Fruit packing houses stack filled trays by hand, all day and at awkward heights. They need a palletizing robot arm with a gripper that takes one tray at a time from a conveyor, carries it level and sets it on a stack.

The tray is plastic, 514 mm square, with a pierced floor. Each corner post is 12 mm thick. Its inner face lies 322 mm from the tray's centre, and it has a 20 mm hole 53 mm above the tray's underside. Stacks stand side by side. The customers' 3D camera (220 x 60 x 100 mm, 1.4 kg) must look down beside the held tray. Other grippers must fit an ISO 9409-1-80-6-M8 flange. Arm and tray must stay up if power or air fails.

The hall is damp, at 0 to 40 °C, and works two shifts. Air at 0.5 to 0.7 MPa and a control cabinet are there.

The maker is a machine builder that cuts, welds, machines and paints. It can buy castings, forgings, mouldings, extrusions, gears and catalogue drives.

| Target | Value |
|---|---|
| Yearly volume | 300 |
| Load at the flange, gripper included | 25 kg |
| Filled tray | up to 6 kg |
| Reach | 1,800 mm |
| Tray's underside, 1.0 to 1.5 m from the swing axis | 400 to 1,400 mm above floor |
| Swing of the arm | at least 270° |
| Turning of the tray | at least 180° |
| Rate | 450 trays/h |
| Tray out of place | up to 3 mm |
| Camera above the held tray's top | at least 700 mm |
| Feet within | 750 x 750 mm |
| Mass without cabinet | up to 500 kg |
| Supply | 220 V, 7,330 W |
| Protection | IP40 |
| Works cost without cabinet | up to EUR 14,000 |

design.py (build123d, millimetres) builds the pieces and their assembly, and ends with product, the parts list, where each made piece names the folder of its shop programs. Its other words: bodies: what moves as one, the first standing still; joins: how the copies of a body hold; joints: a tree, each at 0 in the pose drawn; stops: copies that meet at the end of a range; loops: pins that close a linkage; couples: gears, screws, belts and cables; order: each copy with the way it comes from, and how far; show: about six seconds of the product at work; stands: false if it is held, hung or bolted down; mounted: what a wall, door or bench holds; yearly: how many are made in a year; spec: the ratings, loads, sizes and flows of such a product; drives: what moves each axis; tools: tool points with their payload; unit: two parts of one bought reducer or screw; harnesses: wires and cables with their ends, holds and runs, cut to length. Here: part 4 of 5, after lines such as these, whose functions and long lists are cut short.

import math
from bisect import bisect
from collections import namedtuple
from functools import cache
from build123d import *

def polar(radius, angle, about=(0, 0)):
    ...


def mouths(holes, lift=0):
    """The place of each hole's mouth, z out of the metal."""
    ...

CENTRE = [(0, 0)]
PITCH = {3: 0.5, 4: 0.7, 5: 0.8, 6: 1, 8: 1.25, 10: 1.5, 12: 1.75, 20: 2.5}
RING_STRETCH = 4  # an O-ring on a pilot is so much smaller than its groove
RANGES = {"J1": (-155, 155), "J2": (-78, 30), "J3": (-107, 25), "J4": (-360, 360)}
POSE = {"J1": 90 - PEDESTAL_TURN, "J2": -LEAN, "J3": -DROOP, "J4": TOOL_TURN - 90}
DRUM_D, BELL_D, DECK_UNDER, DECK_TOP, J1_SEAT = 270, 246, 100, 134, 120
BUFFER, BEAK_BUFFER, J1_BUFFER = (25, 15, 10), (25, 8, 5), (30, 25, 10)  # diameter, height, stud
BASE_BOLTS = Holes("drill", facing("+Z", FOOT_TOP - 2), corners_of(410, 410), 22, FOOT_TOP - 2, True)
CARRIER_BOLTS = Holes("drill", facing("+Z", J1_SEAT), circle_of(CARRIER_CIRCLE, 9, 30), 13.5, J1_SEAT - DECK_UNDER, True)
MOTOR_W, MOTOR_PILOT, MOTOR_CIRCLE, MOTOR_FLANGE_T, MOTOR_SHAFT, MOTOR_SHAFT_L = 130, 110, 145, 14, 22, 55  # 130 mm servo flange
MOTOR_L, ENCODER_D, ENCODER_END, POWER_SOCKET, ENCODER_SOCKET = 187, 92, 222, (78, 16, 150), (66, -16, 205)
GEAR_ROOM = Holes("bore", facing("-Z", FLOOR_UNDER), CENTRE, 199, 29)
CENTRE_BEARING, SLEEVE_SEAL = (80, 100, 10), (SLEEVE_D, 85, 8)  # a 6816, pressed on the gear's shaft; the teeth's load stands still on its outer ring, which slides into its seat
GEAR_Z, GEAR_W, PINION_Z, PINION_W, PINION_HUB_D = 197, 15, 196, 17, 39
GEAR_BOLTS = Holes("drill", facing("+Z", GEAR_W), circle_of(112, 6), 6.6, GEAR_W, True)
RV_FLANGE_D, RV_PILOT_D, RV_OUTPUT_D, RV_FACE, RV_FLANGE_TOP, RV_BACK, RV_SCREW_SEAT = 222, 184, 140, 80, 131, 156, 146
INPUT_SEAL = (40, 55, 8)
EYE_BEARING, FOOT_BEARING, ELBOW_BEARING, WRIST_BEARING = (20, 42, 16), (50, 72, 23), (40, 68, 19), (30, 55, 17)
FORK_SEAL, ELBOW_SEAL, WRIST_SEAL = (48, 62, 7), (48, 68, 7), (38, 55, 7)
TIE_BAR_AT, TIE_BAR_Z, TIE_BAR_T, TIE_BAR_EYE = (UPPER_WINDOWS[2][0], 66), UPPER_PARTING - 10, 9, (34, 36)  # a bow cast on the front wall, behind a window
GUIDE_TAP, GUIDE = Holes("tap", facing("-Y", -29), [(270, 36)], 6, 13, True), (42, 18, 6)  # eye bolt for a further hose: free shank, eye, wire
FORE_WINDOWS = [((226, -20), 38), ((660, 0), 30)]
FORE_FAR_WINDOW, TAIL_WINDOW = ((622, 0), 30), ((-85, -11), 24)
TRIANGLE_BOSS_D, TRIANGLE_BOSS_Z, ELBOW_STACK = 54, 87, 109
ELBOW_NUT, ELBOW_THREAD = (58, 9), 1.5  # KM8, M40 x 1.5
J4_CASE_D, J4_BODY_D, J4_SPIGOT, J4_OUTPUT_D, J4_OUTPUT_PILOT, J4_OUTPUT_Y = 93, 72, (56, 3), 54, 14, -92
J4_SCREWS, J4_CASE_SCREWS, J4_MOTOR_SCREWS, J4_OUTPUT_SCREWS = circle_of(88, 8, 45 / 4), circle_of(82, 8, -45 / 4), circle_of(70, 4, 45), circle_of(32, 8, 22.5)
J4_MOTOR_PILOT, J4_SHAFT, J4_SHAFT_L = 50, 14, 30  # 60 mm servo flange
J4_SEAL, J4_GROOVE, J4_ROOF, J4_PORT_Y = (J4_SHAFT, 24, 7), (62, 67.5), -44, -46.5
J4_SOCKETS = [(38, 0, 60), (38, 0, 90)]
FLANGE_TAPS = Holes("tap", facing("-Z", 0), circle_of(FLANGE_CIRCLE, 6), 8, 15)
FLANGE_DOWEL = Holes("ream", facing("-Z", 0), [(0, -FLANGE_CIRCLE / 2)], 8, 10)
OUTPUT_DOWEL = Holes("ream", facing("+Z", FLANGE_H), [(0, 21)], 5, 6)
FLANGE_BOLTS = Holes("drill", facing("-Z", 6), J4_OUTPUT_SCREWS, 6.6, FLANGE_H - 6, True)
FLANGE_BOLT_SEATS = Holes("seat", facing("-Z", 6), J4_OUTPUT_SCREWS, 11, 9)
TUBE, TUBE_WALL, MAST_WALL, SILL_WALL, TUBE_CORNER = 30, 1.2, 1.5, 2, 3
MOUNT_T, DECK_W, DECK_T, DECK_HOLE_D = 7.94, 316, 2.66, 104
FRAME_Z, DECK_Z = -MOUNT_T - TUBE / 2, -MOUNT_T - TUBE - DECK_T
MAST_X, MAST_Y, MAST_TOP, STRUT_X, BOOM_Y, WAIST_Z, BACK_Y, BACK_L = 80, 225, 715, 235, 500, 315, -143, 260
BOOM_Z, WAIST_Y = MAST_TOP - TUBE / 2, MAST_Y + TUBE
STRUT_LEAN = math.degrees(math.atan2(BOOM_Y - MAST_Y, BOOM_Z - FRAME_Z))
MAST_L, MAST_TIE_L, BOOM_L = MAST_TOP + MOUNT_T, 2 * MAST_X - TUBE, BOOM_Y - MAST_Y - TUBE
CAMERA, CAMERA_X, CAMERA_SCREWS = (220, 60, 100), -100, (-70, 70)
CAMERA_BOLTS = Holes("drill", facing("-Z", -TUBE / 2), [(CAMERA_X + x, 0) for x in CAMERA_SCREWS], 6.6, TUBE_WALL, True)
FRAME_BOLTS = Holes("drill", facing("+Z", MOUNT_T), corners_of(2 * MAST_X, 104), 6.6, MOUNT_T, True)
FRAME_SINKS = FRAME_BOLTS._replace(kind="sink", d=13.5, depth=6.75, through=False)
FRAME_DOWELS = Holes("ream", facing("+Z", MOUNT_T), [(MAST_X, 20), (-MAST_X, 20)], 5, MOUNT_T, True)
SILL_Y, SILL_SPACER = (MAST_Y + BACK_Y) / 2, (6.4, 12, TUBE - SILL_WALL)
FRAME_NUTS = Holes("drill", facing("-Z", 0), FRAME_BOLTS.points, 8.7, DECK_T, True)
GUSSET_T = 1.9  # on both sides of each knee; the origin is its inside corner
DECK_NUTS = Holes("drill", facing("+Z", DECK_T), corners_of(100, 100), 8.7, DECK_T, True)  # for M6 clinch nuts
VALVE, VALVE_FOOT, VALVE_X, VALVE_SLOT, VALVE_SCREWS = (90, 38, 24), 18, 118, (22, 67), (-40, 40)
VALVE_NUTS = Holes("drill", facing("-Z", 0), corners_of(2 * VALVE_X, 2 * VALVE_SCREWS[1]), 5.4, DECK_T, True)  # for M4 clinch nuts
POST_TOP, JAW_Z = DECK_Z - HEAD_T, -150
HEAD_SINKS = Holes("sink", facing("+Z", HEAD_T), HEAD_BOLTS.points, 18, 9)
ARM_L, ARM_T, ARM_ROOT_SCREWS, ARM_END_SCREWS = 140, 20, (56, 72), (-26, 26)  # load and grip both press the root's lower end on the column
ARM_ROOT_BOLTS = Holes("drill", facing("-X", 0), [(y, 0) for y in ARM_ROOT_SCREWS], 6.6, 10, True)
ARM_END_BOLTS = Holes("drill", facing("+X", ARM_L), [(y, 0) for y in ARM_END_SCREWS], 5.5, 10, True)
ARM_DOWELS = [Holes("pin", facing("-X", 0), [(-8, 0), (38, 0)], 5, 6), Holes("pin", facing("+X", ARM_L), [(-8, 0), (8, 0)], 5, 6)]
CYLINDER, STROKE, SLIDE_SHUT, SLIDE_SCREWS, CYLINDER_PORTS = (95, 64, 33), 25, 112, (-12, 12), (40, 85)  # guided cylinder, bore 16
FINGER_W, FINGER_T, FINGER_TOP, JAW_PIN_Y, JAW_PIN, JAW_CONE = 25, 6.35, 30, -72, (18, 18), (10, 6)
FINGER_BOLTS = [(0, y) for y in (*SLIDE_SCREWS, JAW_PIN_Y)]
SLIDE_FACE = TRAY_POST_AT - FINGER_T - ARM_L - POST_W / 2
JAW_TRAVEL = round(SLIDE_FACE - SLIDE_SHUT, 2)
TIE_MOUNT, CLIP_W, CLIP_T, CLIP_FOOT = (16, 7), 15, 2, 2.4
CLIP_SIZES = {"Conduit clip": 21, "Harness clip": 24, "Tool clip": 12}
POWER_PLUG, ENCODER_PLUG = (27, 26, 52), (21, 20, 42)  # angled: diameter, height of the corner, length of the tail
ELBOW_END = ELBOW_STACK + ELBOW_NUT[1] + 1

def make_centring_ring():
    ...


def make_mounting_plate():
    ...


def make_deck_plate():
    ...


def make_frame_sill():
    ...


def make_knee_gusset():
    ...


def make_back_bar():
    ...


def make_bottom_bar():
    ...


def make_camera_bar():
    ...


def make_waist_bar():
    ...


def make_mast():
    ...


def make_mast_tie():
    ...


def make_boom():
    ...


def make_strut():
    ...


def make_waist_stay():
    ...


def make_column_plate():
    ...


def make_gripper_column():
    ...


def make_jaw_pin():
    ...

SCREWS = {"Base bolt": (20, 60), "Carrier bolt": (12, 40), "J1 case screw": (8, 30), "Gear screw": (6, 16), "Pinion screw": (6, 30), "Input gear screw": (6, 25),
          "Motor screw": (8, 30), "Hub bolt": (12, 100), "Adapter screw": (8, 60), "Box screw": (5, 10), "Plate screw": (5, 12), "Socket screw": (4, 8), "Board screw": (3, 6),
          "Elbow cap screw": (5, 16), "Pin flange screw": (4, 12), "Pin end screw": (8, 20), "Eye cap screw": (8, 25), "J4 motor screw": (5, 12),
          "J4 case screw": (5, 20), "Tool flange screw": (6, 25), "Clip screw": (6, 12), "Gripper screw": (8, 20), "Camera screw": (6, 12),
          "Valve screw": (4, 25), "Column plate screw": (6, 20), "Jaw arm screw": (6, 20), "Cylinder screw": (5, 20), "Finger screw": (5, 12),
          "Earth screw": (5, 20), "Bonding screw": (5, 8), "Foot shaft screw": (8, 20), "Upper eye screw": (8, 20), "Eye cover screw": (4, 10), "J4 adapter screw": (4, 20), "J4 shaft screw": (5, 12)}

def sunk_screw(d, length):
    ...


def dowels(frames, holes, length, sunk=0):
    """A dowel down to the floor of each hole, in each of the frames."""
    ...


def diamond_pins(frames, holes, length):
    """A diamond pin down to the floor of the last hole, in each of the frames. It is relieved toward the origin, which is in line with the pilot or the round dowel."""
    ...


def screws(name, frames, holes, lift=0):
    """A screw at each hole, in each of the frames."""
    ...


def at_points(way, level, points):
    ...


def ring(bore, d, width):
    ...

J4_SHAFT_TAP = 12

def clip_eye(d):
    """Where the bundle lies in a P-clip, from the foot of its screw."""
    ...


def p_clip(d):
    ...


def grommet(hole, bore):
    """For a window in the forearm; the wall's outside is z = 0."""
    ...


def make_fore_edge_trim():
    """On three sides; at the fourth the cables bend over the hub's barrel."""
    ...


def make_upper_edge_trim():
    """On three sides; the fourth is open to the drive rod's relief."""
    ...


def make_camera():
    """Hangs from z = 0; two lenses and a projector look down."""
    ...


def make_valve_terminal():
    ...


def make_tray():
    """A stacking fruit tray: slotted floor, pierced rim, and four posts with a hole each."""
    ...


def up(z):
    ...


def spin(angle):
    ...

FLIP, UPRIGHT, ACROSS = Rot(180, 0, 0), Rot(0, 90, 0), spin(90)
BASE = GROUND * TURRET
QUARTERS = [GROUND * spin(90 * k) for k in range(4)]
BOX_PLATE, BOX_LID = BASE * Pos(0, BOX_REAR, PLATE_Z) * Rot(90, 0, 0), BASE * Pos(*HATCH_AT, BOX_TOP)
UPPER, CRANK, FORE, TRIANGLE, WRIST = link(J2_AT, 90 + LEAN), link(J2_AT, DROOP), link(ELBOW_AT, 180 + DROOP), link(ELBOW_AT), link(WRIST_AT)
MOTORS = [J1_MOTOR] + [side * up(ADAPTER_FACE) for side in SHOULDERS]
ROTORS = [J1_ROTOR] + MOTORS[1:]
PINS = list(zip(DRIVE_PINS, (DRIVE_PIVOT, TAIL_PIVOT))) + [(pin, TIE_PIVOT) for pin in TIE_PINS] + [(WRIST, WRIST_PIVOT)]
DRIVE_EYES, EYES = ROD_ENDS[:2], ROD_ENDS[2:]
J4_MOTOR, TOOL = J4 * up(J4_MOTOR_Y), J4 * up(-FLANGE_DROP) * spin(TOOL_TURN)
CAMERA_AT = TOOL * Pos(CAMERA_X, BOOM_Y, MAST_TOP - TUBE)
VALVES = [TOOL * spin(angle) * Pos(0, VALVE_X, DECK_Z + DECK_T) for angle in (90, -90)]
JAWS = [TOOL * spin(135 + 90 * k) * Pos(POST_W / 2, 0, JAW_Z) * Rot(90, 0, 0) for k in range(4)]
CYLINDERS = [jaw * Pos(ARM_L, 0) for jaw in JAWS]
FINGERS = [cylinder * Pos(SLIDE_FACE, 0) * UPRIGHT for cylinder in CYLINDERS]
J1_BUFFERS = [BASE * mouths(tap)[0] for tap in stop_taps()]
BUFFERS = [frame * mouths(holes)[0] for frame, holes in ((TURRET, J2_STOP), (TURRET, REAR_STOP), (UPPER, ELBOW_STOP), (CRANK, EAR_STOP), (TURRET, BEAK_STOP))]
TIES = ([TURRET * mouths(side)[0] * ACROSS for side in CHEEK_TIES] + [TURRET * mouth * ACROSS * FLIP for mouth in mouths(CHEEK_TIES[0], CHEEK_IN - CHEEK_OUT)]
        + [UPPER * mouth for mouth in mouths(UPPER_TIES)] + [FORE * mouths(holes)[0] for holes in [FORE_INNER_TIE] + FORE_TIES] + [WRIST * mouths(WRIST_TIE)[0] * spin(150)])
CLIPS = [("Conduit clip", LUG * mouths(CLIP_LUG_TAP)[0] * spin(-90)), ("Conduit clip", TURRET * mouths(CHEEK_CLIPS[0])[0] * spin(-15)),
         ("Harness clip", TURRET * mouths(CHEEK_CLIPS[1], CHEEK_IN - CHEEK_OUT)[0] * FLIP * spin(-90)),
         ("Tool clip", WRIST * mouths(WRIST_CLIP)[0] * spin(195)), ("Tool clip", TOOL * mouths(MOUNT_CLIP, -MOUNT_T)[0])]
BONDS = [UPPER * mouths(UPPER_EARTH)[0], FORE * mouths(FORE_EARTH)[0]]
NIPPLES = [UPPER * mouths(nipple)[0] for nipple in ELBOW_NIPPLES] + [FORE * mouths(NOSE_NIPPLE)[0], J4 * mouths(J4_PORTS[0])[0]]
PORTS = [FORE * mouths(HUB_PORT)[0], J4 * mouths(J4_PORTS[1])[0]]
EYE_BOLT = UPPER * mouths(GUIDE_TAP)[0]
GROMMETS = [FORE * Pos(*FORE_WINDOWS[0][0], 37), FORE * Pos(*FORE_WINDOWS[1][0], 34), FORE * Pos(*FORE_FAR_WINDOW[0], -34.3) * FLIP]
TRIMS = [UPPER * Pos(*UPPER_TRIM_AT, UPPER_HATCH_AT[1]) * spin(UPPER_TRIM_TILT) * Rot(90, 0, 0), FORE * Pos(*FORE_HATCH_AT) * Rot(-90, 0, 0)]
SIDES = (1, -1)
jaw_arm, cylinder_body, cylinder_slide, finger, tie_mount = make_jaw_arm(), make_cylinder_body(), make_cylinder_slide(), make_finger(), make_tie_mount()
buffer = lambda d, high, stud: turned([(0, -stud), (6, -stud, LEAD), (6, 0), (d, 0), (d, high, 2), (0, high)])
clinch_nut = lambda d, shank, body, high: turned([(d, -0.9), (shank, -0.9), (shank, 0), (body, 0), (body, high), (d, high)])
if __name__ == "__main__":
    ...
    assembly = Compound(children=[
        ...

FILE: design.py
        *screws("Tool flange screw", [TOOL], FLANGE_BOLTS, -FLANGE_BOLT_SEATS.depth),  # Tool flange screw
        *dowels([TOOL], FLANGE_DOWEL, 16),  # Flange dowel
        *diamond_pins([TOOL], OUTPUT_DOWEL, 12),  # Output dowel
        *[place * buffer(*J1_BUFFER) for place in J1_BUFFERS],  # J1 buffer
        *[place * buffer(*BUFFER) for place in BUFFERS[:4]],  # Buffer
        BUFFERS[4] * buffer(*BEAK_BUFFER),  # Beak buffer-1
        *[place * tie_mount for place in TIES],  # Tie mount
        *[place * p_clip(CLIP_SIZES[name]) for name, place in CLIPS[:2]],  # Conduit clip
        *[place * p_clip(CLIP_SIZES[name]) for name, place in CLIPS[2:3]],  # Harness clip
        *[place * p_clip(CLIP_SIZES[name]) for name, place in CLIPS[3:]],  # Tool clip
        *screws("Clip screw", [place for _, place in CLIPS], at_points("+Z", CLIP_FOOT, CENTRE)),  # Clip screw
        GROMMETS[0] * grommet(FORE_WINDOWS[0][1], 32),  # Window grommet-1
        GROMMETS[1] * grommet(FORE_WINDOWS[1][1], 24),  # Nose grommet-1
        GROMMETS[2] * grommet(FORE_FAR_WINDOW[1], 11.5),  # Gripping grommet-1
        TRIMS[0] * make_upper_edge_trim(),  # Upper edge trim-1
        TRIMS[1] * make_fore_edge_trim(),  # Fore edge trim-1
        TOOL * make_centring_ring(),  # Centring ring-1
        TOOL * up(-MOUNT_T) * make_mounting_plate(),  # Mounting plate-1
        *dowels([TOOL * up(-MOUNT_T)], FRAME_DOWELS, 12, 12),  # Frame dowel
        *[TOOL * mouth * sunk_screw(6, 50) for mouth in mouths(FRAME_SINKS, -MOUNT_T - 0.04)],  # Frame screw
        *[TOOL * Pos(*at, -MOUNT_T) * FLIP * ring(*SILL_SPACER) for at in FRAME_BOLTS.points],  # Sill spacer
        *screws("Gripper screw", [TOOL], FLANGE_TAPS, MOUNT_T),  # Gripper screw
        *[TOOL * Pos(s * MAST_X, SILL_Y, FRAME_Z) * ACROSS * make_frame_sill() for s in SIDES],  # Frame sill
        TOOL * Pos(0, BACK_Y, FRAME_Z) * make_back_bar(),  # Back bar-1
        TOOL * Pos(0, MAST_Y, FRAME_Z) * make_bottom_bar(),  # Bottom bar-1
        *[TOOL * Pos(s * MAST_X, MAST_Y, MAST_TOP - MAST_L / 2) * UPRIGHT * make_mast() for s in SIDES],  # Mast
        *[TOOL * Pos(s * MAST_X + x, MAST_Y - TUBE / 2, -MOUNT_T) * Plane.YZ.location * make_knee_gusset() for s in SIDES for x in (TUBE / 2, -TUBE / 2 - GUSSET_T)],  # Knee gusset
        TOOL * Pos(0, MAST_Y, BOOM_Z) * make_mast_tie(),  # Mast tie-1
        *[TOOL * Pos(s * MAST_X, (MAST_Y + BOOM_Y) / 2, BOOM_Z) * ACROSS * make_boom() for s in SIDES],  # Boom
        TOOL * Pos(0, BOOM_Y, BOOM_Z) * make_camera_bar(),  # Camera bar-1
        TOOL * Pos(0, WAIST_Y, WAIST_Z) * make_waist_bar(),  # Waist bar-1
        *[TOOL * Pos(s * STRUT_X, WAIST_Y + TUBE / 2, WAIST_Z) * ACROSS * make_waist_stay() for s in SIDES],  # Waist stay
        *[TOOL * Pos(s * STRUT_X, (MAST_Y + BOOM_Y) / 2, (FRAME_Z + BOOM_Z) / 2) * Rot(-STRUT_LEAN, 0, 0) * UPRIGHT * make_strut() for s in SIDES],  # Strut
        TOOL * up(DECK_Z) * make_deck_plate(),  # Deck plate-1
        *[TOOL * up(DECK_Z) * mouth * clinch_nut(6, DECK_NUTS.d, 11, 4) for mouth in mouths(DECK_NUTS) + mouths(FRAME_NUTS)],  # Deck nut
        *[TOOL * up(DECK_Z) * mouth * clinch_nut(4, VALVE_NUTS.d, 7.9, 2) for mouth in mouths(VALVE_NUTS)],  # Valve nut
        CAMERA_AT * make_camera(),  # Camera-1
        *screws("Camera screw", [TOOL * Pos(0, BOOM_Y, BOOM_Z)], at_points("+Z", TUBE_WALL - TUBE / 2, CAMERA_BOLTS.points)),  # Camera screw
        *[place * make_valve_terminal() for place in VALVES],  # Valve terminal
        *screws("Valve screw", VALVES, at_points("+Z", VALVE_FOOT, [(x, 0) for x in VALVE_SCREWS])),  # Valve screw
        TOOL * up(POST_TOP) * make_column_plate(),  # Column plate-1
        *screws("Column plate screw", [TOOL], at_points("-Z", POST_TOP, DECK_NUTS.points)),  # Column plate screw
        TOOL * up(POST_TOP) * spin(45) * make_gripper_column(),  # Gripper column-1
        *[TOOL * up(POST_TOP) * mouth * sunk_screw(8, 25) for mouth in mouths(HEAD_SINKS, -0.04)],  # Column screw
        *[jaw * jaw_arm for jaw in JAWS],  # Jaw arm
        *[pin for holes in ARM_DOWELS for pin in dowels(JAWS, holes._replace(points=holes.points[:1]), 12)],  # Jaw dowel
        *[pin for holes in ARM_DOWELS for pin in diamond_pins(JAWS, holes, 12)],  # Jaw diamond pin
        *screws("Jaw arm screw", JAWS, at_points("+X", ARM_ROOT_BOLTS.depth, ARM_ROOT_BOLTS.points)),  # Jaw arm screw
        *[place * cylinder_body for place in CYLINDERS],  # Jaw cylinder
        *[place * cylinder_slide for place in CYLINDERS],  # Jaw slide
        *screws("Cylinder screw", JAWS, at_points("-X", ARM_L - ARM_END_BOLTS.depth, ARM_END_BOLTS.points)),  # Cylinder screw
        *[place * finger for place in FINGERS],  # Finger
        *[place * Pos(0, JAW_PIN_Y, FINGER_T) * make_jaw_pin() for place in FINGERS],  # Jaw pin
        *screws("Finger screw", FINGERS, at_points("+Z", FINGER_T, FINGER_BOLTS[:2])),  # Finger screw
        *screws("Finger screw", FINGERS, at_points("-Z", 0, FINGER_BOLTS[2:])),  # Finger screw
        TOOL * make_tray(),  # Fruit tray-1
    ])


# ---- The product
def spot(frame, *at):
    return [round(v, 3) for v in (frame * Pos(*at)).position]


def way(frame, *along):
    return [round(v, 5) for v in ((frame * Pos(*(along or (0, 0, 1)))).position - frame.position).normalized()]


def each(name, first=1, last=0):
    return [f"{name}-{k}" for k in range(first, max(first, last) + 1)]


def one(k, *names):
    return [f"{name}-{k}" for name in names]


def made(material, finish, *names):
    return {name: {"folder": name.lower().replace(" ", "_"), "material": material, "finish": finish} for name in names}


def bought(what, finish, material="steel", **grams):
    return {name.replace("_", " "): {"bought": what, "finish": finish, "material": material, "grams": g} for name, g in grams.items()}


def threads(d, z0, z1, points=CENTRE, male=False, pitch=0):
    return [{"male": male, "d": d, "pitch": pitch or PITCH[d], "from": [*at, z0], "to": [*at, z1]} for at in points]


def threads_along_x(d, x0, x1, heights):
    return [{"male": False, "d": d, "pitch": PITCH.get(d, 1), "from": [x0, y, 0], "to": [x1, y, 0]} for y in heights]


RED, BLACK, YELLOW = "#b8262e paint", "#2b2b2b paint", "#e6ad25 paint"
FRAME_TUBES = ["Frame sill", "Back bar", "Bottom bar", "Mast", "Mast tie", "Boom", "Camera bar", "Waist bar", "Waist stay", "Strut"]
PIECES = {
    **made("mild steel S235", BLACK, "Pedestal top", "Pedestal leg", "Pedestal rail", "Pedestal foot", "Leg cap", "Clip lug", "Connector plate", "Box lid", "Eye cover"),
    **made("mild steel S235", "zinc steel", "Tie bridge"),
    **made("mild steel S235", YELLOW, "Deck plate", "Knee gusset", *FRAME_TUBES),
    **made("aluminium 6061-T6", YELLOW, "Mounting plate"),
    **made("structural steel S355", BLACK, "Rear rod tube", "Front rod tube", "Rod eye"),
    **made("cast iron", BLACK, "Base"),
    **made("cast iron", RED, "Turret"),
    **made("ductile iron", RED, "Crank"),
    **made("ductile iron", BLACK, "Triangle", "Triangle stay"),
    **made("aluminium A356", RED, "Upper arm", "Forearm", "Wrist housing"),  # the foundry delivers them tempered to T6
    **made("case-hardening steel 16MnCr5", "steel", "J1 pinion", "Centre gear"),
    **made("alloy steel 42CrMo4", BLACK, "Drive rod"),
    **made("alloy steel 42CrMo4", "steel", "Foot shaft", "Elbow shaft", "Stub pin"),
    **made("alloy steel 42CrMo4", "blackened steel", "Drive pin", "Tail pin", "Tie pin", "Wrist shaft"),
    **made("steel C45", "steel", "Cable sleeve", "Inner spacer", "Outer spacer", "Hub spacer", "Wrist spacer", "Centring ring"),
    **made("steel C45", "blackened steel", "Drive pin cap", "Tail pin cap", "Tie pin cap", "Upper eye cap", "Wrist cap", "Tool flange"),
    **made("steel C45", "zinc steel", "Eye cap"),
    **made("aluminium 6061-T6", "#383838 paint", "Motor adapter", "Elbow cap", "J4 adapter"),
    **made("aluminium 6061-T6", "aluminium", "Column plate", "Jaw arm"),
    **made("aluminium 6063-T6", "aluminium", "Gripper column"),
    **made("stainless steel 304", "stainless steel", "Finger", "Jaw pin", "Seat shim", "Bell cover"),
    **made("PA12", "white plastic", "Cell holder"),
    **made("acetal (POM)", "black plastic", "Sleeve liner"),
    **made("FR4", "green plastic", "Battery board"),
    **{name: {"bought": f"ISO4762 M{d}x{length}", "finish": "zinc steel"} for name, (d, length) in SCREWS.items()},
    **{name: {"bought": what} for name, what in {
        "Base dowel": "ISO2338 12x24", "Flange dowel": "ISO2338 8x16", **dict.fromkeys(("Frame dowel", "Jaw dowel"), "ISO2338 5x12"),
        "Seat screw": "ISO10642 M12x40", "Frame screw": "ISO10642 M6x50", "Drive pin screw": "ISO7380 M8x20", "Eye bolt nut": "ISO4032 M6", "Base washer": "ISO7089 M20", "Column screw": "ISO10642 M8x25", "Holder screw": "TAPPING 2.9x9.5",
        "Standoff": "STANDOFF M3x8", "Deck nut": "CLINCH M6", "Valve nut": "CLINCH M4", "J4 O-ring": "ORING 62x2",
        "Drain O-ring": "ORING 11x2", "Hub O-ring": "ORING 130x2", "Motor O-ring": "ORING 106x2", "Sleeve O-ring": "ORING 74x2"}.items()},
    **{name: {"bought": f"NBR O-ring {groove - RING_STRETCH} x 2, drawn stretched", "finish": "black rubber", "material": "rubber NBR", "grams": 2}
       for name, groove in {"J1 O-ring": GEAR_ROOM.d - 3, "Shoulder O-ring": RV_PILOT_D - 3}.items()},
    **bought("sealed needle roller bearing NA4910-2RS C3, 50 x 72 x 23, static rating 69 kN", "steel", Foot_bearing_inner=120, Foot_bearing_outer=180),
    **bought("sealed ball bearing 6208-2RS, 40 x 80 x 18", "steel", Pinion_bearing_inner=175, Pinion_bearing_outer=195),
    **bought("sealed double-row cylindrical roller bearing NNF 5005, 25 x 47 x 30", "steel", Drive_bearing_inner=140, Drive_bearing_outer=100),
    **bought("AC servo motor 130 frame 220 V 2.6 kW 8.3 N m 3000 rpm with 24 V brake, 17-bit multi-turn encoder and shaft seal", "#333333 paint", Servo_motor=8600, Servo_rotor=2900),
    **bought("AC servo motor 60 frame 220 V 400 W 1.27 N m 3000 rpm with 24 V brake and 17-bit multi-turn encoder", "#202020 paint", J4_motor=1250, J4_rotor=350),
    **bought("hollow RV cycloidal reducer, 100C size, 35.75:1, 980 N m, with main bearings and seals", "steel", J1_reducer_case=9100, J1_reducer_carrier=9200, J1_reducer_input=1200),
    **bought("RV cycloidal reducer, 125 size, 121:1, 1225 N m, through-bolt output, with main bearings, seal and input gear", "blackened steel",
             Shoulder_reducer_case=5000, Shoulder_reducer_carrier=8900, Shoulder_input_gear=480),
    **bought("cup-type strain wave reducer size 20, 50:1, 33 N m, 73 N m peak, with crossed roller bearing and output seal", "steel", J4_reducer_case=540, J4_reducer_output=300, Wave_generator=110),
    **bought("ball bearing 6816, 80 x 100 x 10", "steel", Centre_bearing_inner=60, Centre_bearing_outer=90),
    **bought("tapered roller bearing 32008, 40 x 68 x 19", "steel", Elbow_bearing_cone=200, Elbow_bearing_cup=70),
    **bought("tapered roller bearing 32006, 30 x 55 x 17", "steel", Wrist_bearing_cone=125, Wrist_bearing_cup=45),
    **bought("double-row ball bearing 3004-2RS, 20 x 42 x 16", "steel", Eye_bearing_inner=40, Eye_bearing_outer=50),
    **{name: {"bought": "radial shaft seal %d x %d x %d" % size, "finish": "black rubber", "material": "rubber NBR", "grams": 15} for name, size in {
        "Sleeve seal": SLEEVE_SEAL, "Input seal": INPUT_SEAL, "Fork seal": FORK_SEAL, "Elbow seal": ELBOW_SEAL, "Wrist seal": WRIST_SEAL, "J4 seal": J4_SEAL}.items()},
    **bought("serrated lock washer DIN 6798 A 5.3", "zinc steel", Earth_lock_washer=0.3),
    **bought("circlip DIN 472 42 x 1.75", "blackened steel", "spring steel", Circlip=6),
    **bought("circlip DIN 471 47 x 1.75", "blackened steel", "spring steel", Drive_circlip=8),
    **bought("shim ring DIN 988 40 x 50, chosen from 0.3 to 1.2", "steel", Elbow_shim=3),
    **bought("diamond dowel pin 12 n6 x 24, head 11.97, hardened and ground", "steel", Diamond_pin=17),
    **bought("diamond dowel pin 10 n6 x 24, head 9.97, hardened and ground", "steel", Carrier_dowel=12),
    **bought("diamond dowel pin 5 p6 x 12, head 4.97, hardened and ground", "steel", Output_dowel=1.5, Jaw_diamond_pin=1.5),
    **bought("spacer sleeve 6.4 x 12 x 28", "zinc steel", Sill_spacer=18),
    **bought("long-shank eye bolt M6 x 50", "zinc steel", Eye_bolt=27),
    **bought("grease nipple DIN 71412 A M6", "zinc steel", Grease_nipple=3),
    **bought("earth bar, 11 screw terminals to 6 mm2", "brass", "brass", Earth_bar=80),
    **bought("self-locking bearing locknut KM8, M40 x 1.5", "steel", Elbow_locknut=85),
    **bought("parallel key DIN 6885 6 x 6 x 20", "steel", Motor_key=7),
    **bought("parallel key DIN 6885 A 8 x 7 x 18", "steel", Elbow_key=7),
    **bought("parallel key DIN 6885 5 x 5 x 14", "steel", J4_key=3),
    **bought("screw plug M10 with bonded seal", "zinc steel", Grease_plug=7),
    **bought("hexagon socket plug M6 x 8 with thread sealant", "zinc steel", Port_plug=1.5),
    **bought("polyurethane buffer 25 x 15 with M6 stud", "#e3cf55 plastic", "TPU", Buffer=16),
    **bought("polyurethane buffer 30 x 25 with M6 stud", "#e3cf55 plastic", "TPU", J1_buffer=30),
    **bought("polyurethane buffer 25 x 8 with M6 stud", "#e3cf55 plastic", "TPU", Beak_buffer=11),
    **{name: {"bought": f"rubber-lined P-clip DIN 3016, {d} x {CLIP_W}", "finish": "dark grey paint", "material": "steel", "grams": 15} for name, d in CLIP_SIZES.items()},
    **bought("open grommet, 32 bore, for a 38 hole", "black rubber", "rubber NBR", Window_grommet=7),
    **bought("open grommet, 24 bore, for a 30 hole", "black rubber", "rubber NBR", Nose_grommet=5),
    **bought("slit strain-relief grommet for a 30 hole", "black rubber", "rubber NBR", Gripping_grommet=10),
    **bought("self-adhesive edge trim, 135 long", "black rubber", "rubber NBR", Upper_edge_trim=7),
    **bought("self-adhesive edge trim, 285 long", "black rubber", "rubber NBR", Fore_edge_trim=14),
    **bought("self-adhesive foam strip 10 x 40 x 2", "black foam", "foam", Cell_pad=0.1),
    **bought("cable tie mount with M5 stud", "white plastic", "PA6", Tie_mount=2),
    **bought("heavy-duty EMC connector set 10 B: bulkhead housing with two levers, and side-entry hood; one with three modules of 3 x 40 A and 4 x 10 A, one with 42 signal poles",
             "dark grey paint", "aluminium", Base_socket=200, Cabinet_plug=250),
    **bought("angled M23 EMC power plug, 8 poles, four of them 30 A, IP67", "dark grey paint", "zinc", Power_plug=110),
    **bought("angled M17 EMC power plug, 7 poles 14 A 630 V, IP67", "dark grey paint", "zinc", J4_power_plug=55),
    **bought("angled M17 EMC signal plug, 8 poles, IP67", "dark grey paint", "zinc", Encoder_plug=55),
    **bought("lithium thionyl chloride primary cell ER14505 3.6 V with leads", "blue plastic", Encoder_cell=19),
    **bought("3D camera, Ethernet with PoE 48 V 13 W", "#7d746e paint", "aluminium", Camera=1400),
    **bought("valve terminal, two 5/2 solenoid valves 24 V 1 W, pressure switch, two sensor inputs, IO-Link, air and bus looped through", "grey plastic", "aluminium", Valve_terminal=170),
    **bought("guided pneumatic cylinder bore 16 stroke 25, with long ball-bush guide, throttle fittings and reed switch", "aluminium", "aluminium", Jaw_cylinder=430, Jaw_slide=230),
    **bought("stacking fruit tray 514 x 514", "white plastic", "PP", Fruit_tray=950),
}
PIECES["Fruit tray"]["prop"] = True
PIECES["Circlip"]["flexible"] = PIECES["Drive circlip"]["flexible"] = True
PIECES["Jaw slide"].update(material="steel", finish="blackened steel")
for piece, listed in {
        "Servo motor": [{"male": True, "d": plug[0] - 4, "pitch": 1, "from": [x - 9, y, z], "to": [x, y, z]} for (x, y, z), plug in ((POWER_SOCKET, POWER_PLUG), (ENCODER_SOCKET, ENCODER_PLUG))],
        "Power plug": threads_along_x(POWER_PLUG[0] - 4, -8, 0, [0]),
        **dict.fromkeys(("Encoder plug", "J4 power plug"), threads_along_x(ENCODER_PLUG[0] - 4, -8, 0, [0])),
        "J4 motor": [{"male": True, "d": ENCODER_PLUG[0] - 4, "pitch": 1, "from": [x - 8, y, z], "to": [x, y, z]} for x, y, z in J4_SOCKETS],
        "Servo rotor": threads(6, -MOTOR_SHAFT_L, 18 - MOTOR_SHAFT_L),
        "J1 reducer carrier": threads(12, J1_SEAT, J1_SEAT + 24, CARRIER_BOLTS.points),
        "J1 reducer input": threads(6, GEAR_Z, GEAR_Z - 8, GEAR_BOLTS.points),
        "J4 reducer output": threads(6, J4_OUTPUT_Y, J4_OUTPUT_Y + 9, J4_OUTPUT_SCREWS),
        "Elbow shaft": threads(ELBOW_BEARING[0], -ELBOW_END, 2 - ELBOW_STACK, male=True, pitch=ELBOW_THREAD),
        "J4 rotor": threads(5, -J4_SHAFT_L, J4_SHAFT_TAP - J4_SHAFT_L),
        "Elbow locknut": threads(ELBOW_BEARING[0], 0, ELBOW_NUT[1], pitch=ELBOW_THREAD),
        "Grease plug": threads(10, 0, -8, male=True),
        "Port plug": threads(6, 0, -8, male=True),
        "Buffer": threads(6, 0, -BUFFER[2], male=True),
        "J1 buffer": threads(6, 0, -J1_BUFFER[2], male=True),
        "Grease nipple": threads(6, 0, -5.5, male=True),
        "Eye bolt": threads(GUIDE_TAP.d, 20, -10, male=True),
        "Beak buffer": threads(6, 0, -BEAK_BUFFER[2], male=True),
        "Tie mount": threads(5, 0, -6, male=True),
        "Camera": threads(6, 0, -13, [(x, 0) for x in CAMERA_SCREWS]),
        "Jaw cylinder": threads_along_x(5, 0, 12, ARM_END_SCREWS),
        "Jaw slide": threads_along_x(5, SLIDE_FACE, SLIDE_FACE - 10, SLIDE_SCREWS)}.items():
    PIECES[piece]["threads"] = listed


def pairs(*names):
    return one(1, *names) + one(2, *names)


def rod_body(k):
    return [ROD_TUBES[k - 1]] + [copy for n in (2 * k - 1, 2 * k) for copy in one(n, "Rod eye", "Eye bearing outer", "Circlip")]


ROD_TUBES = ["Rear rod tube-1", "Front rod tube-1"]
BODIES = {
    "base": ["Base-1"],
    "turret": one(1, "Turret", "J1 reducer case", "J1 O-ring", "Motor O-ring", "Centre bearing outer", "Pinion bearing outer", "Sleeve seal", "Stub pin", "Eye cap", "Eye cap screw", "Eye bearing inner")
    + each("J1 case screw", 1, 22) + each("Servo motor", 1, 3) + each("Motor screw", 1, 12) + each("Power plug", 1, 3) + each("Encoder plug", 1, 3)
    + pairs("Shoulder reducer case", "Shoulder O-ring", "Motor adapter", "Input seal", "Buffer") + each("Adapter screw", 1, 24) + each("Grease plug", 1, 6)
    + ["Beak buffer-1", "Conduit clip-2", "Harness clip-1"] + each("Clip screw", 2, 3) + each("Tie mount", 1, 4),
    "centre gear": one(1, "Centre gear", "J1 reducer input", "Centre bearing inner") + each("Gear screw", 1, 6),
    "J1 rotor": one(1, "Servo rotor", "Motor key", "J1 pinion", "Pinion screw", "Pinion bearing inner"),
    **{f"J{k + 1} rotor": one(k + 1, "Servo rotor", "Motor key") + one(k, "Shoulder input gear", "Input gear screw") for k in (1, 2)},
    "upper arm": one(1, "Upper arm", "Shoulder reducer carrier", "Hub O-ring", "Foot bearing outer", "Eye bolt", "Eye bolt nut", "Upper edge trim", "Bonding screw") + each("Hub bolt", 1, 9)
    + pairs("Elbow bearing cup", "Fork seal", "Elbow seal", "Grease nipple") + ["Carrier dowel-2", "Buffer-3", "Earth lock washer-3"] + each("Tie mount", 5, 6),
    "crank": one(1, "Crank", "Foot shaft", "Foot bearing inner", "Drive pin", "Drive pin cap", "Drive pin screw", "Drive bearing inner") + one(2, "Shoulder reducer carrier", "Hub O-ring")
    + each("Hub bolt", 10, 18) + each("Foot shaft screw", 1, 9) + each("Pin flange screw", 1, 4) + ["Carrier dowel-3", "Buffer-4"],
    "forearm": one(1, "Forearm", "Tail pin", "Tail pin cap", "Port plug", "Window grommet", "Nose grommet", "Gripping grommet", "Fore edge trim")
    + each("Elbow bearing cup", 3, 4) + each("Elbow seal", 3, 4) + pairs("Wrist bearing cup", "Wrist seal") + ["Grease nipple-3", "Earth lock washer-4"]
    + one(2, "Drive pin screw", "Drive bearing inner", "Bonding screw") + each("Pin flange screw", 5, 8) + each("Tie mount", 7, 10),
    "triangle": one(1, "Triangle", "Triangle stay", "Elbow shaft", "Elbow locknut", "Hub spacer", "Tie pin", "Tie pin cap", "Pin end screw", "Upper eye cap", "Upper eye screw", "Eye cover")
    + pairs("Elbow key", "Elbow shim", "Inner spacer", "Outer spacer", "Elbow cap") + each("Elbow bearing cone", 1, 4) + each("Elbow cap screw", 1, 12) + each("Eye cover screw", 1, 4)
    + ["Stub pin-2"] + each("Eye bearing inner", 2, 3) + each("Pin flange screw", 9, 12),
    "drive rod": ["Drive rod-1"] + pairs("Drive bearing outer") + each("Drive circlip", 1, 4),
    "rear rod": rod_body(1),
    "front rod": rod_body(2),
    "wrist": one(1, "Wrist housing", "Wrist shaft", "Wrist cap", "Wrist spacer", "J4 adapter", "J4 seal", "J4 O-ring", "J4 motor", "J4 reducer case", "J4 power plug", "Tool clip") + pairs("Wrist bearing cone")
    + one(2, "Tie pin", "Tie pin cap", "Port plug") + one(4, "Eye bearing inner", "Encoder plug", "Clip screw", "Grease nipple") + each("J4 adapter screw", 1, 8) + ["Tie mount-11"]
    + each("Pin end screw", 2, 3) + each("Pin flange screw", 13, 22) + each("J4 motor screw", 1, 4) + each("J4 case screw", 1, 8),
    "J4 rotor": one(1, "J4 rotor", "J4 key", "Wave generator", "J4 shaft screw"),
    "gripper": one(1, "Tool flange", "J4 reducer output", "Flange dowel", "Output dowel", "Centring ring", "Mounting plate", "Deck plate", "Camera", "Column plate", "Gripper column", "Fruit tray", *FRAME_TUBES)
    + one(2, "Frame sill", "Mast", "Boom", "Waist stay", "Strut", "Tool clip") + pairs("Camera screw", "Valve terminal", "Frame dowel") + each("Tool flange screw", 1, 8) + each("Gripper screw", 1, 6)
    + [copy for k in range(1, 5) for copy in one(k, "Valve screw", "Valve nut", "Knee gusset", "Sill spacer", "Frame screw", "Column plate screw", "Column screw", "Jaw arm", "Jaw cylinder")]
    + each("Deck nut", 1, 8) + each("Jaw arm screw", 1, 8) + each("Cylinder screw", 1, 8) + each("Jaw dowel", 1, 8) + each("Jaw diamond pin", 1, 8) + ["Clip screw-5"],
    **{f"jaw {k}": one(k, "Jaw slide", "Finger", "Jaw pin") + each("Finger screw", 2 * k - 1, 2 * k) + each("Finger screw", 8 + k) for k in range(1, 5)},
}

# MAG welds on the pedestal and the rods, TIG on the camera frame
WELDS = ([(f"Pedestal leg-{k}", other) for k in range(1, 5) for other in (f"Pedestal foot-{k}", f"Leg cap-{k}", *[f"Pedestal rail-{n + low}" for n in (k, (k - 2) % 4 + 1) for low in (0, 4)])]
         + [(f"Pedestal rail-{k + 4}", f"Leg cap-{n}") for k in range(1, 5) for n in (k, k % 4 + 1)] + [("Clip lug-1", "Pedestal rail-7")]
         + [(f"Rod eye-{k + 1}", ROD_TUBES[k // 2]) for k in range(4)]
         + [(f"Knee gusset-{k + 1}", tube) for k in range(4) for tube in one(k // 2 + 1, "Frame sill", "Mast")]
         + [(f"{a}-{k}", b if b[-1] == "1" else f"{b}-{k}") for k in (1, 2) for a, others in {
             "Frame sill": ("Deck plate-1", "Back bar-1", "Bottom bar-1"), "Mast": ("Bottom bar-1", "Mast tie-1", "Waist bar-1", "Boom"), "Boom": ("Camera bar-1",),
             "Waist stay": ("Waist bar-1", "Strut"), "Strut": ("Bottom bar-1", "Camera bar-1")}.items() for b in others])

# Bought seals, dowels, clinch parts and the centre bearing's bore are drawn at their nominal sizes, without the interference that they are sold with
PRESSED = ([("Foot bearing inner-1", "Foot shaft-1"), ("Foot bearing outer-1", "Upper arm-1"), ("Stub pin-1", "Turret-1"), ("Stub pin-2", "Triangle-1"),
            ("Centre bearing inner-1", "J1 reducer input-1"), ("Pinion bearing inner-1", "J1 pinion-1"), ("Sleeve seal-1", "Turret-1"), ("Sleeve liner-1", "Cable sleeve-1")]
           + [(copy, "Upper arm-1") for copy in pairs("Elbow bearing cup", "Fork seal", "Elbow seal")] + [(copy, "Forearm-1") for copy in pairs("Wrist bearing cup", "Wrist seal")]
           + [(copy, "Forearm-1") for k in (3, 4) for copy in one(k, "Elbow bearing cup", "Elbow seal")] + [("J4 seal-1", "J4 adapter-1")]
           + [(f"Input seal-{k}", f"Motor adapter-{k}") for k in (1, 2)] + [(copy, "Drive rod-1") for copy in pairs("Drive bearing outer")]
           + [(copy, "Box lid-1") for copy in each("Standoff", 1, 4)] + [(copy, "Deck plate-1") for copy in each("Deck nut", 1, 8) + each("Valve nut", 1, 4)]
           + [(copy, "Pedestal top-1") for copy in one(1, "Base dowel", "Diamond pin")] + list(zip(each("Carrier dowel", 1, 3), one(1, "Base", "Upper arm", "Crank")))
           + [(copy, "Tool flange-1") for copy in one(1, "Flange dowel", "Output dowel")] + [(copy, "Mounting plate-1") for copy in pairs("Frame dowel")]
           + [(copy, f"Jaw arm-{k % 4 + 1}") for k in range(8) for copy in one(k + 1, "Jaw dowel", "Jaw diamond pin")])
GLUED = [("Upper edge trim-1", "Upper arm-1"), ("Fore edge trim-1", "Forearm-1")] + [(copy, "Box lid-1") for copy in pairs("Cell pad")]

UP, DOWN, NEAR, FAR = [0, 0, 1], [0, 0, -1], [0, -1, 0], [0, 1, 0]


def hinge(name, on, moves, frame, axis=FAR, **more):
    if name in RANGES:
        more["range"] = [limit - POSE[name] for limit in RANGES[name]]
    return {"name": name, "type": "hinge", "on": on, "moves": moves, "at": spot(frame), "axis": axis, **more}


def put(copies, side=None, travel=40):
    step = {"put": [copies] if isinstance(copies, str) else copies}
    return {**step, "from": side, "travel": travel} if side else step


def lowered(copy, side, drop=70):
    """Brought in from the side, under what overhangs it."""
    return {"put": [copy], "path": [[0, 0, drop], [400 * v for v in side]]}


def group(name, steps, side, travel):
    return [{"group": name, "steps": steps}, put("@" + name, side, travel)]


def motor_steps(k, gear_steps, screw):
    """The key, the gear and its end screw go on the motor's shaft, and the motor into its pilot."""
    rotor, inward = ROTORS[k - 1], way(ROTORS[k - 1], 0, 0, -1)
    return [*group(f"J{k} motor", [put(one(k, "Servo motor", "Servo rotor")), put(f"Motor key-{k}", way(rotor, 1, 0, 0)), *gear_steps, put(screw, inward, 100)], way(rotor), 260),
            put(each("Motor screw", 4 * k - 3, 4 * k), way(rotor), 240), put(one(k, "Power plug", "Encoder plug"), way(MOTORS[k - 1], 1, 0, 0), 30)]


def shoulder_steps(k, side):
    return [put(f"Hub O-ring-{k}", side, 60), put(one(k, "Shoulder reducer case", "Shoulder reducer carrier"), side, 120), put(each("Hub bolt", 9 * k - 8, 9 * k), side, 120), put(f"Shoulder O-ring-{k}", side, 60),
            *group(f"adapter {k}", [put(f"Motor adapter-{k}"), put(f"Input seal-{k}", side), put(each("Grease plug", 2 * k + 1, 2 * k + 2), side)], side, 80),
            put(each("Adapter screw", 12 * k - 11, 12 * k), side, 90), *motor_steps(k + 1, [put(f"Shoulder input gear-{k}", [-v for v in side], 70)], f"Input gear screw-{k}")]


def rod_steps(k, side, travel):
    ends = (2 * k - 1, 2 * k)
    return group(f"rod {k}", [put(ROD_TUBES[k - 1]), *[put(f"Rod eye-{n}", way(EYES[n - 1], -1, 0, 0)) for n in ends],
                              *[put(one(n, "Eye bearing inner", "Eye bearing outer"), NEAR) for n in ends], put([f"Circlip-{n}" for n in ends], NEAR)], side, travel)


def pin_steps(k, pin, cap, screw):
    return [put(pin, NEAR, 130), put(each("Pin flange screw", 4 * k - 3, 4 * k - 4 + len(PINS[k - 1][1].screws)), NEAR), put(cap, FAR, PINS[k - 1][1].half), put(screw, FAR)]


def clip_steps(k, copy):
    return [put(copy, way(CLIPS[k - 1][1]), 15), put(f"Clip screw-{k}", way(CLIPS[k - 1][1]), 15)]


def bond_steps(k):
    return [put(copy, way(BONDS[k - 1]), 80) for copy in (f"Earth lock washer-{k + 2}", f"Bonding screw-{k}")]


def jaw_steps(k):
    """Arm, cylinder and finger make a unit, which goes on the column's dowel holes."""
    out, back = way(JAWS[k - 1], 1, 0, 0), way(JAWS[k - 1], -1, 0, 0)
    two, pins = lambda name: each(name, 2 * k - 1, 2 * k), ("Jaw dowel", "Jaw diamond pin")
    return [*group(f"jaw unit {k}", [
        put(f"Jaw arm-{k}"), put(one(k, *pins), back), put(one(k + 4, *pins), out), put(one(k, "Jaw cylinder", "Jaw slide"), out), put(two("Cylinder screw"), back, 160),
        *group(f"finger {k}", [put(f"Finger-{k}"), put(f"Jaw pin-{k}", out), put(f"Finger screw-{8 + k}", back)], out, 40), put(two("Finger screw"), out)], out, 40),
        put(two("Jaw arm screw"), out, 300)]


def gripper_steps():
    along = lambda *v: way(TOOL, *v)
    return [put("Bottom bar-1"), put(pairs("Frame sill"), along(0, -1, 0)), put("Back bar-1", along(0, -1, 0)), put(pairs("Mast"), UP),
            put(["Knee gusset-1", "Knee gusset-3"], along(1, 0, 0)), put(["Knee gusset-2", "Knee gusset-4"], along(-1, 0, 0)),
            *group("deck", [put("Deck plate-1"), put(each("Deck nut", 1, 4), UP), put(each("Deck nut", 5, 8) + each("Valve nut", 1, 4), DOWN)], DOWN, 40),
            put("Mast tie-1", UP), put(pairs("Boom") + ["Waist bar-1"], along(0, 1, 0)), put(["Camera bar-1"] + pairs("Waist stay"), along(0, 1, 0)),
            put("Strut-1", along(1, 0, 0)), put("Strut-2", along(-1, 0, 0)), put(pairs("Valve terminal") + each("Sill spacer", 1, 4), UP), put(each("Valve screw", 1, 4), UP),
            put("Camera-1", DOWN), put(pairs("Camera screw"), UP, 50),
            *group("column", [put("Gripper column-1"), put("Column plate-1", UP), put(each("Column screw", 1, 4), UP)], DOWN, 40), put(each("Column plate screw", 1, 4), DOWN),
            *[step for k in range(1, 5) for step in jaw_steps(k)]]


REARWARD = way(BOX_PLATE)
# The arm is built on the bench. The turret lies upside down, on the pads of its cheeks, until the base is bolted to it
ARM_STEPS = [
    put("Turret-1"), put("Stub pin-1", NEAR), put(pairs("Grease plug"), UP, 20), *[put(copy, way(BUFFERS[k]), 20) for copy, k in (("Buffer-1", 0), ("Buffer-2", 1), ("Beak buffer-1", 4))],
    *[put(f"Tie mount-{k + 1}", way(TIES[k]), 15) for k in range(4)], *clip_steps(2, "Conduit clip-2"), *clip_steps(3, "Harness clip-1"),
    put("Sleeve seal-1", DOWN, 90),
    *group("J1 reducer", [
        put(one(1, "J1 reducer case", "J1 reducer carrier")), put("J1 O-ring-1", UP, 50),
        *group("centre gear", [put("J1 reducer input-1"), put("Centre gear-1", UP), put(each("Gear screw", 1, 6), UP), put(one(1, "Centre bearing inner", "Centre bearing outer"), UP)], UP, 60)], DOWN, 80),
    put(each("J1 case screw", 1, 22), DOWN, 70), *group("sleeve", [put("Cable sleeve-1"), put("Sleeve O-ring-1", UP, 130)], DOWN, 130),
    *group("base", [
        put("Base-1"), put(["Carrier dowel-1", "Drain O-ring-1"], UP), put("Grease plug-7", way(BASE, 0, 1, 0)), *[put(f"J1 buffer-{k + 1}", way(place), 20) for k, place in enumerate(J1_BUFFERS)],
        put("Tie bridge-1", REARWARD, 150), put(pairs("Earth lock washer"), UP, 110), put("Earth bar-1", UP, 110), put(pairs("Box screw", "Earth screw"), UP, 110)], DOWN, 60),
    put(each("Carrier bolt", 1, 9), DOWN, 180), put("Sleeve liner-1", UP, 160), put("Motor O-ring-1", UP),
    *motor_steps(1, group("pinion", [put("J1 pinion-1"), put(one(1, "Pinion bearing inner", "Pinion bearing outer"), UP, 110)], DOWN, 70), "Pinion screw-1"),
    *group("upper arm", [
        put("Upper arm-1"), put(["Carrier dowel-2", "Fork seal-1"], NEAR, 60), put(["Foot bearing outer-1", "Fork seal-2"], FAR, 60),
        put("Elbow bearing cup-1", NEAR), put("Elbow bearing cup-2", FAR), put(pairs("Grease nipple"), way(NIPPLES[0]), 20),
        put(["Buffer-3", "Upper edge trim-1"] + each("Tie mount", 5, 6), way(EYE_BOLT), 20), *bond_steps(1),
        *group("eye bolt", [put("Eye bolt-1"), put("Eye bolt nut-1", way(EYE_BOLT, 0, 0, -1))], way(EYE_BOLT), 20),
        *group("crank", [put("Crank-1"), put("Carrier dowel-3", FAR), put("Buffer-4", way(BUFFERS[3]), 20), put("Foot shaft-1", NEAR),
                         put(each("Foot shaft screw", 1, 9), NEAR, 80), put("Foot bearing inner-1", NEAR)], FAR, 130)], way(UPPER, 1, 0, 0), 300),
    *shoulder_steps(1, NEAR), *shoulder_steps(2, FAR),
    *group("forearm", [
        put("Forearm-1"), put(each("Tie mount", 7, 10), NEAR, 90), *bond_steps(2), put(one(1, "Window grommet", "Nose grommet", "Wrist spacer"), NEAR, 60), put("Gripping grommet-1", FAR),
        put("Fore edge trim-1", way(TRIMS[1])), put("Grease nipple-3", way(NIPPLES[2])), put("Port plug-1", way(PORTS[0])), put("Hub spacer-1", NEAR, 60),
        *[put(copies, side) for k, side in ((1, NEAR), (2, FAR))
          for copies in (one(k, "Wrist bearing cup", "Wrist bearing cone"), f"Wrist seal-{k}", one(k + 2, "Elbow bearing cup", "Elbow bearing cone"), f"Elbow seal-{k + 2}")]], way(UPPER, 1, 0, 0), 160),
    put("Inner spacer-2", FAR, 60), *[put(copies, NEAR, 60) for copies in ("Inner spacer-1", "Elbow shim-1", "Elbow bearing cone-1", "Elbow seal-1")],
    *group("triangle", [put("Triangle-1"), put("Stub pin-2", NEAR), *group("elbow shaft", [put("Elbow shaft-1"), put("Elbow key-1", way(TRIANGLE, 1, 0, 0))], NEAR, 260),
                        put("Outer spacer-1", FAR, 230)], NEAR, 230),
    *[put(copies, FAR, 80) for copies in ("Elbow shim-2", "Elbow bearing cone-2", "Elbow seal-2", "Outer spacer-2")],
    put("Elbow key-2", way(TRIANGLE, 1, 0, 0)), put("Triangle stay-1", FAR, 80), put("Elbow locknut-1", FAR),
    *[put(copies, side) for k, side in ((1, NEAR), (2, FAR)) for copies in (f"Elbow cap-{k}", each("Elbow cap screw", 6 * k - 5, 6 * k))],
    *group("drive rod", [put("Drive rod-1"), *[put(one(k, "Drive bearing inner", "Drive bearing outer"), NEAR) for k in (1, 2)],
                         put(["Drive circlip-1", "Drive circlip-3"], NEAR), put(["Drive circlip-2", "Drive circlip-4"], FAR)], way(CRANK, 1, 0, 0), 120),
    *pin_steps(1, "Drive pin-1", "Drive pin cap-1", "Drive pin screw-1"), *pin_steps(2, "Tail pin-1", "Tail pin cap-1", "Drive pin screw-2"),
    *rod_steps(1, NEAR, 40), *[put(copies, NEAR) for copies in (one(1, "Eye cap", "Upper eye cap"), one(1, "Eye cap screw", "Upper eye screw"), "Eye cover-1", each("Eye cover screw", 1, 4))],
    *group("wrist", [
        put("Wrist housing-1"), put("Tie mount-11", FAR), *clip_steps(4, "Tool clip-1"),
        *group("J4 drive", [put("J4 adapter-1"), put("J4 seal-1", UP), put(one(1, "J4 motor", "J4 rotor"), UP, 50), put(each("J4 motor screw", 1, 4), UP, 130),
                            {"put": ["J4 key-1"], "path": [[6, 0, 0], [0, 0, -40]]}, put("Wave generator-1", DOWN), put("J4 shaft screw-1", DOWN)], DOWN, 200),
        *[put(copies, DOWN, 70) for copies in (each("J4 adapter screw", 1, 8), "J4 O-ring-1", one(1, "J4 reducer case", "J4 reducer output"), each("J4 case screw", 1, 8))],
        put("Grease nipple-4", way(NIPPLES[3]), 20), put("Port plug-2", way(PORTS[1]), 20), put(["J4 power plug-1", "Encoder plug-4"], [1, 0, 0], 20),
        *group("tool flange", [put("Tool flange-1"), put("Flange dowel-1", DOWN), put("Output dowel-1", UP)], DOWN, 40), put(each("Tool flange screw", 1, 8), DOWN, 50)], way(FORE, 1, 0, 0), 150),
    *pin_steps(5, "Wrist shaft-1", "Wrist cap-1", "Pin end screw-3"), *rod_steps(2, way(FORE, 0, -1, 0), 100),
    *[step for k in (1, 2) for step in pin_steps(k + 2, *one(k, "Tie pin", "Tie pin cap", "Pin end screw"))],
    *group("connector", [put("Connector plate-1"), put(pairs("Base socket"), REARWARD), put(each("Socket screw", 1, 8), REARWARD, 60)], REARWARD, 40), put(each("Plate screw", 1, 4), REARWARD),
    *group("lid", [put("Box lid-1"), put(each("Standoff", 1, 4), UP), put(["Battery board-1"] + pairs("Cell pad"), DOWN), put(each("Board screw", 1, 4), DOWN),
                   *group("cells", [put("Cell holder-1"), put(pairs("Encoder cell"), UP)], DOWN, 40), put(pairs("Holder screw"), UP)], UP, 45),
    put(each("Box screw", 3, 6), UP), put("Bell cover-1", DOWN), put(each("Box screw", 7, 12), DOWN),
]
# Every screw on a moving link, and every screw in a shaft's end, goes in with medium thread locker, which is not listed as a join
ORDER = [
    put(each("Pedestal foot", 1, 4)), put(each("Pedestal leg", 1, 4), UP), *[put([f"Pedestal rail-{k + 1}", f"Pedestal rail-{k + 5}"], way(q, 0, 1, 0), 120) for k, q in enumerate(QUARTERS)],
    put("Clip lug-1", REARWARD), put(each("Leg cap", 1, 4), UP), put(each("Seat shim", 1, 4), UP), put("Pedestal top-1", UP), put(each("Seat screw", 1, 8), UP, 50),
    put(one(1, "Base dowel", "Diamond pin"), UP), *clip_steps(1, "Conduit clip-1"),
    *group("arm", ARM_STEPS, UP, 60), put(pairs("Cabinet plug"), REARWARD),
    *[lowered(f"{name}-{k}", way(BASE, *at, 0)) for name in ("Base washer", "Base bolt") for k, at in enumerate(BASE_BOLTS.points, 1)],
    *group("mounting plate", [put("Mounting plate-1"), put("Centring ring-1", UP), put(pairs("Frame dowel"), DOWN), *clip_steps(5, "Tool clip-2")], DOWN, 30), put(each("Gripper screw", 1, 6), DOWN, 60),
    *group("gripper", gripper_steps(), DOWN, 30), lowered("Frame screw-4", NEAR, 300), *[lowered(f"Frame screw-{k}", side) for k, side in enumerate((way(TOOL, 1, 0, 0), way(TOOL, -1, 0, 0), NEAR), 1)],
    {**put("Fruit tray-1", DOWN, 100), "aside": {copy: [-JAW_TRAVEL * v for v in way(jaw, 1, 0, 0)] for k, jaw in enumerate(JAWS) for copy in BODIES[f"jaw {k + 1}"]}},
]


# ---- Wiring
# The cabinet is left out. Through the power socket it supplies:
#   3 x 220 V from one servo driver for each motor: J1 to J3 10 A (30 A peak) on 2 mm2, J4 2.8 A (8.4 A peak) on 0.5 mm2;
#   24 V for the four brakes, 0.8 A each, from the drivers' brake relays; the springs close them when it fails;
#   earth, to the bar that takes each motor cable's earth core and screen, and the bonding wires of upper arm and forearm.
# Through the signal socket: 5 V, 0.2 A, an RS-485 pair and a screen contact for each encoder. The battery board adds 3.6 V, fused at 125 mA,
# on the third pair inside the same screen, which keeps the turns counted.
# The mains breaker is in the cabinet, and each driver guards its motor against overload. The controller caps the robot's whole draw at 7,330 W, and J3's driver its torque at 1,700 N m.
# The stop buttons on cabinet and pendant, and the gate switch of the fence, open the drivers' contactor and the brake relays.
# J1 twists 0.86 m of harness, 180 degrees a metre at most: a greased loop round the base's bell, and the rise through the sleeve to the first hold.
# No thick cable lies there: the motors' cores are loose, fine-stranded PTFE wires in a sleeve, and the 5 mm encoder cables bear 400 degrees a metre.
# The tool's lines plug in under the pedestal's top, come by the grey conduit, and pass the fourth axis in one loose turn round the flange,
# which belongs to this gripper and is cut for its swing, as the controller's limits give it:
#   air at 0.5 to 0.7 MPa; 24 V, 0.3 A, and an IO-Link line for each valve terminal, which reads the reed switches; Ethernet with 48 V, 0.3 A, for the camera.
# The conduit stands in an arch, clear of base and pedestal over J1's whole range, instead of lying on them
def led(frame, *points):
    return [spot(frame, *at) for at in points]


def end(on, by, frame, at, out, **more):
    return {"on": on, "by": by, "at": spot(frame, *at), "out": way(frame, *out), **more}


def tie(on, frame, at, along=(1, 0, 0)):
    return {"tie": on, "at": spot(frame, *at), "along": way(frame, *along)}


def mount(k, radius, **more):
    return {**tie(f"Tie mount-{k}", TIES[k - 1], (0, 0, TIE_MOUNT[1] + radius)), **more}


def clipped(k, copy):
    name, frame = CLIPS[k - 1]
    return {"by": f"{name}-{copy}", "at": spot(frame, *clip_eye(CLIP_SIZES[name])), "along": way(frame, 1, 0, 0)}


def breakout(frame, at, along):
    return {"at": spot(frame, *at), "along": way(frame, *along)}


def taped(on, x, y, z):
    return {"by": "tape", "on": on, "at": spot(TOOL, x, y - 3, z), "along": [0, 0, 1]}


def on_the_bar(side, radius):
    return tie("Upper arm-1", UPPER, (TIE_BAR_AT[0] + 5 * side, TIE_BAR_AT[1] - TIE_BAR_EYE[1] / 2 - TIE_BAR_T - radius, TIE_BAR_Z + side * (radius + 1)))


def past_the_elbow(z):
    return led(UPPER, (470, 36, z), (570, 40, z), (635, 70, z)) + led(FORE, (100, -8, z))


def through_j1(coil, x):
    """Round the bell by radius, angle and height, and up the sleeve."""
    return ["bridge", *led(BASE, *[(*polar(r, angle), z) for r, angle, z in coil], (x, 0, 115), (x, 0, 230))]


TWIST_L, JACKET_STUB = 860, 25
SHOULDER_COIL = [(115, -65, 55), (110, -20, 30), (110, 30, 26), (95, 80, 26), (50, 125, 36)]
WRIST_COIL = [(115, -115, 55), (112, -160, 50), (112, -210, 50), (110, -260, 50), (95, -305, 50), (50, -345, 50)]
ARM_LANES, INTO_ARM = (-9, 12), way(UPPER, 1, 0.3, -0.05)
# Free lengths between plugs and ties, in the order of each harness's runs; those over the elbow reach at full stretch
FREE = {"Shoulder": (TWIST_L, JACKET_STUB, 118, 215, 450, 190, 255, 380, 90, 210, 245, 137, 100, 80, 66, 110, 131, 100, 85, 65, 110, 126, 100, 90, 65, 110),
        "Wrist": (TWIST_L, JACKET_STUB, 380, 250, 605, 435, 267, 102, 105, 100, 44, 440, 140, 100, 65, 61, 110),
        "Tool lines": (195, 165, 160, 1100, 170, 370, 260, 695, 245, 85, 292, 600, 150, 150, 190), "Tool supply": (145, 130, 125, 850),
        "Valve air": (350,), "Valve lead": (345,), "Jaw hose out": (170,), "Jaw hose in": (225,), "Jaw switch": (165,), "Camera": (250, 240, 450, 280),
        "Cell A": (110,), "Cell B": (60,), "Earth": (95,), "Cabinet power cable": (1020,), "Cabinet signal cable": (1020,)}


def harness(name, ends, holds, runs, **conductors):
    lengths = iter(FREE.get(name) or FREE[name[:-2]])
    measured = []
    for via, cover in runs:
        stops = [stop for item in via[:-1] for stop in ([item, next(lengths)] if isinstance(item, str) else [item])] + via[-1:]
        measured.append({"via": stops, "cover": cover} if cover else stops)
    return {"name": name, "ends": ends, "holds": holds, "runs": measured, **conductors}


MOTOR_CORES = (("U", "brown"), ("V", "black"), ("W", "grey"), ("PE", "green-yellow"), ("brake+", "red"), ("brake-", "blue"), ("motor screen", "clear"))
ENCODER_CORES = (("5V", "red"), ("0V", "black"), ("SD+", "blue"), ("SD-", "white"), ("VBAT", "orange"), ("GND", "brown"), ("encoder screen", "clear"))
JACKET_ENDS = {1: (4, 72), 2: (13, 76), 3: (22, 77), 4: (-24, 64)}  # of the encoder cables: x and z in the box
JACKET_Y = -222
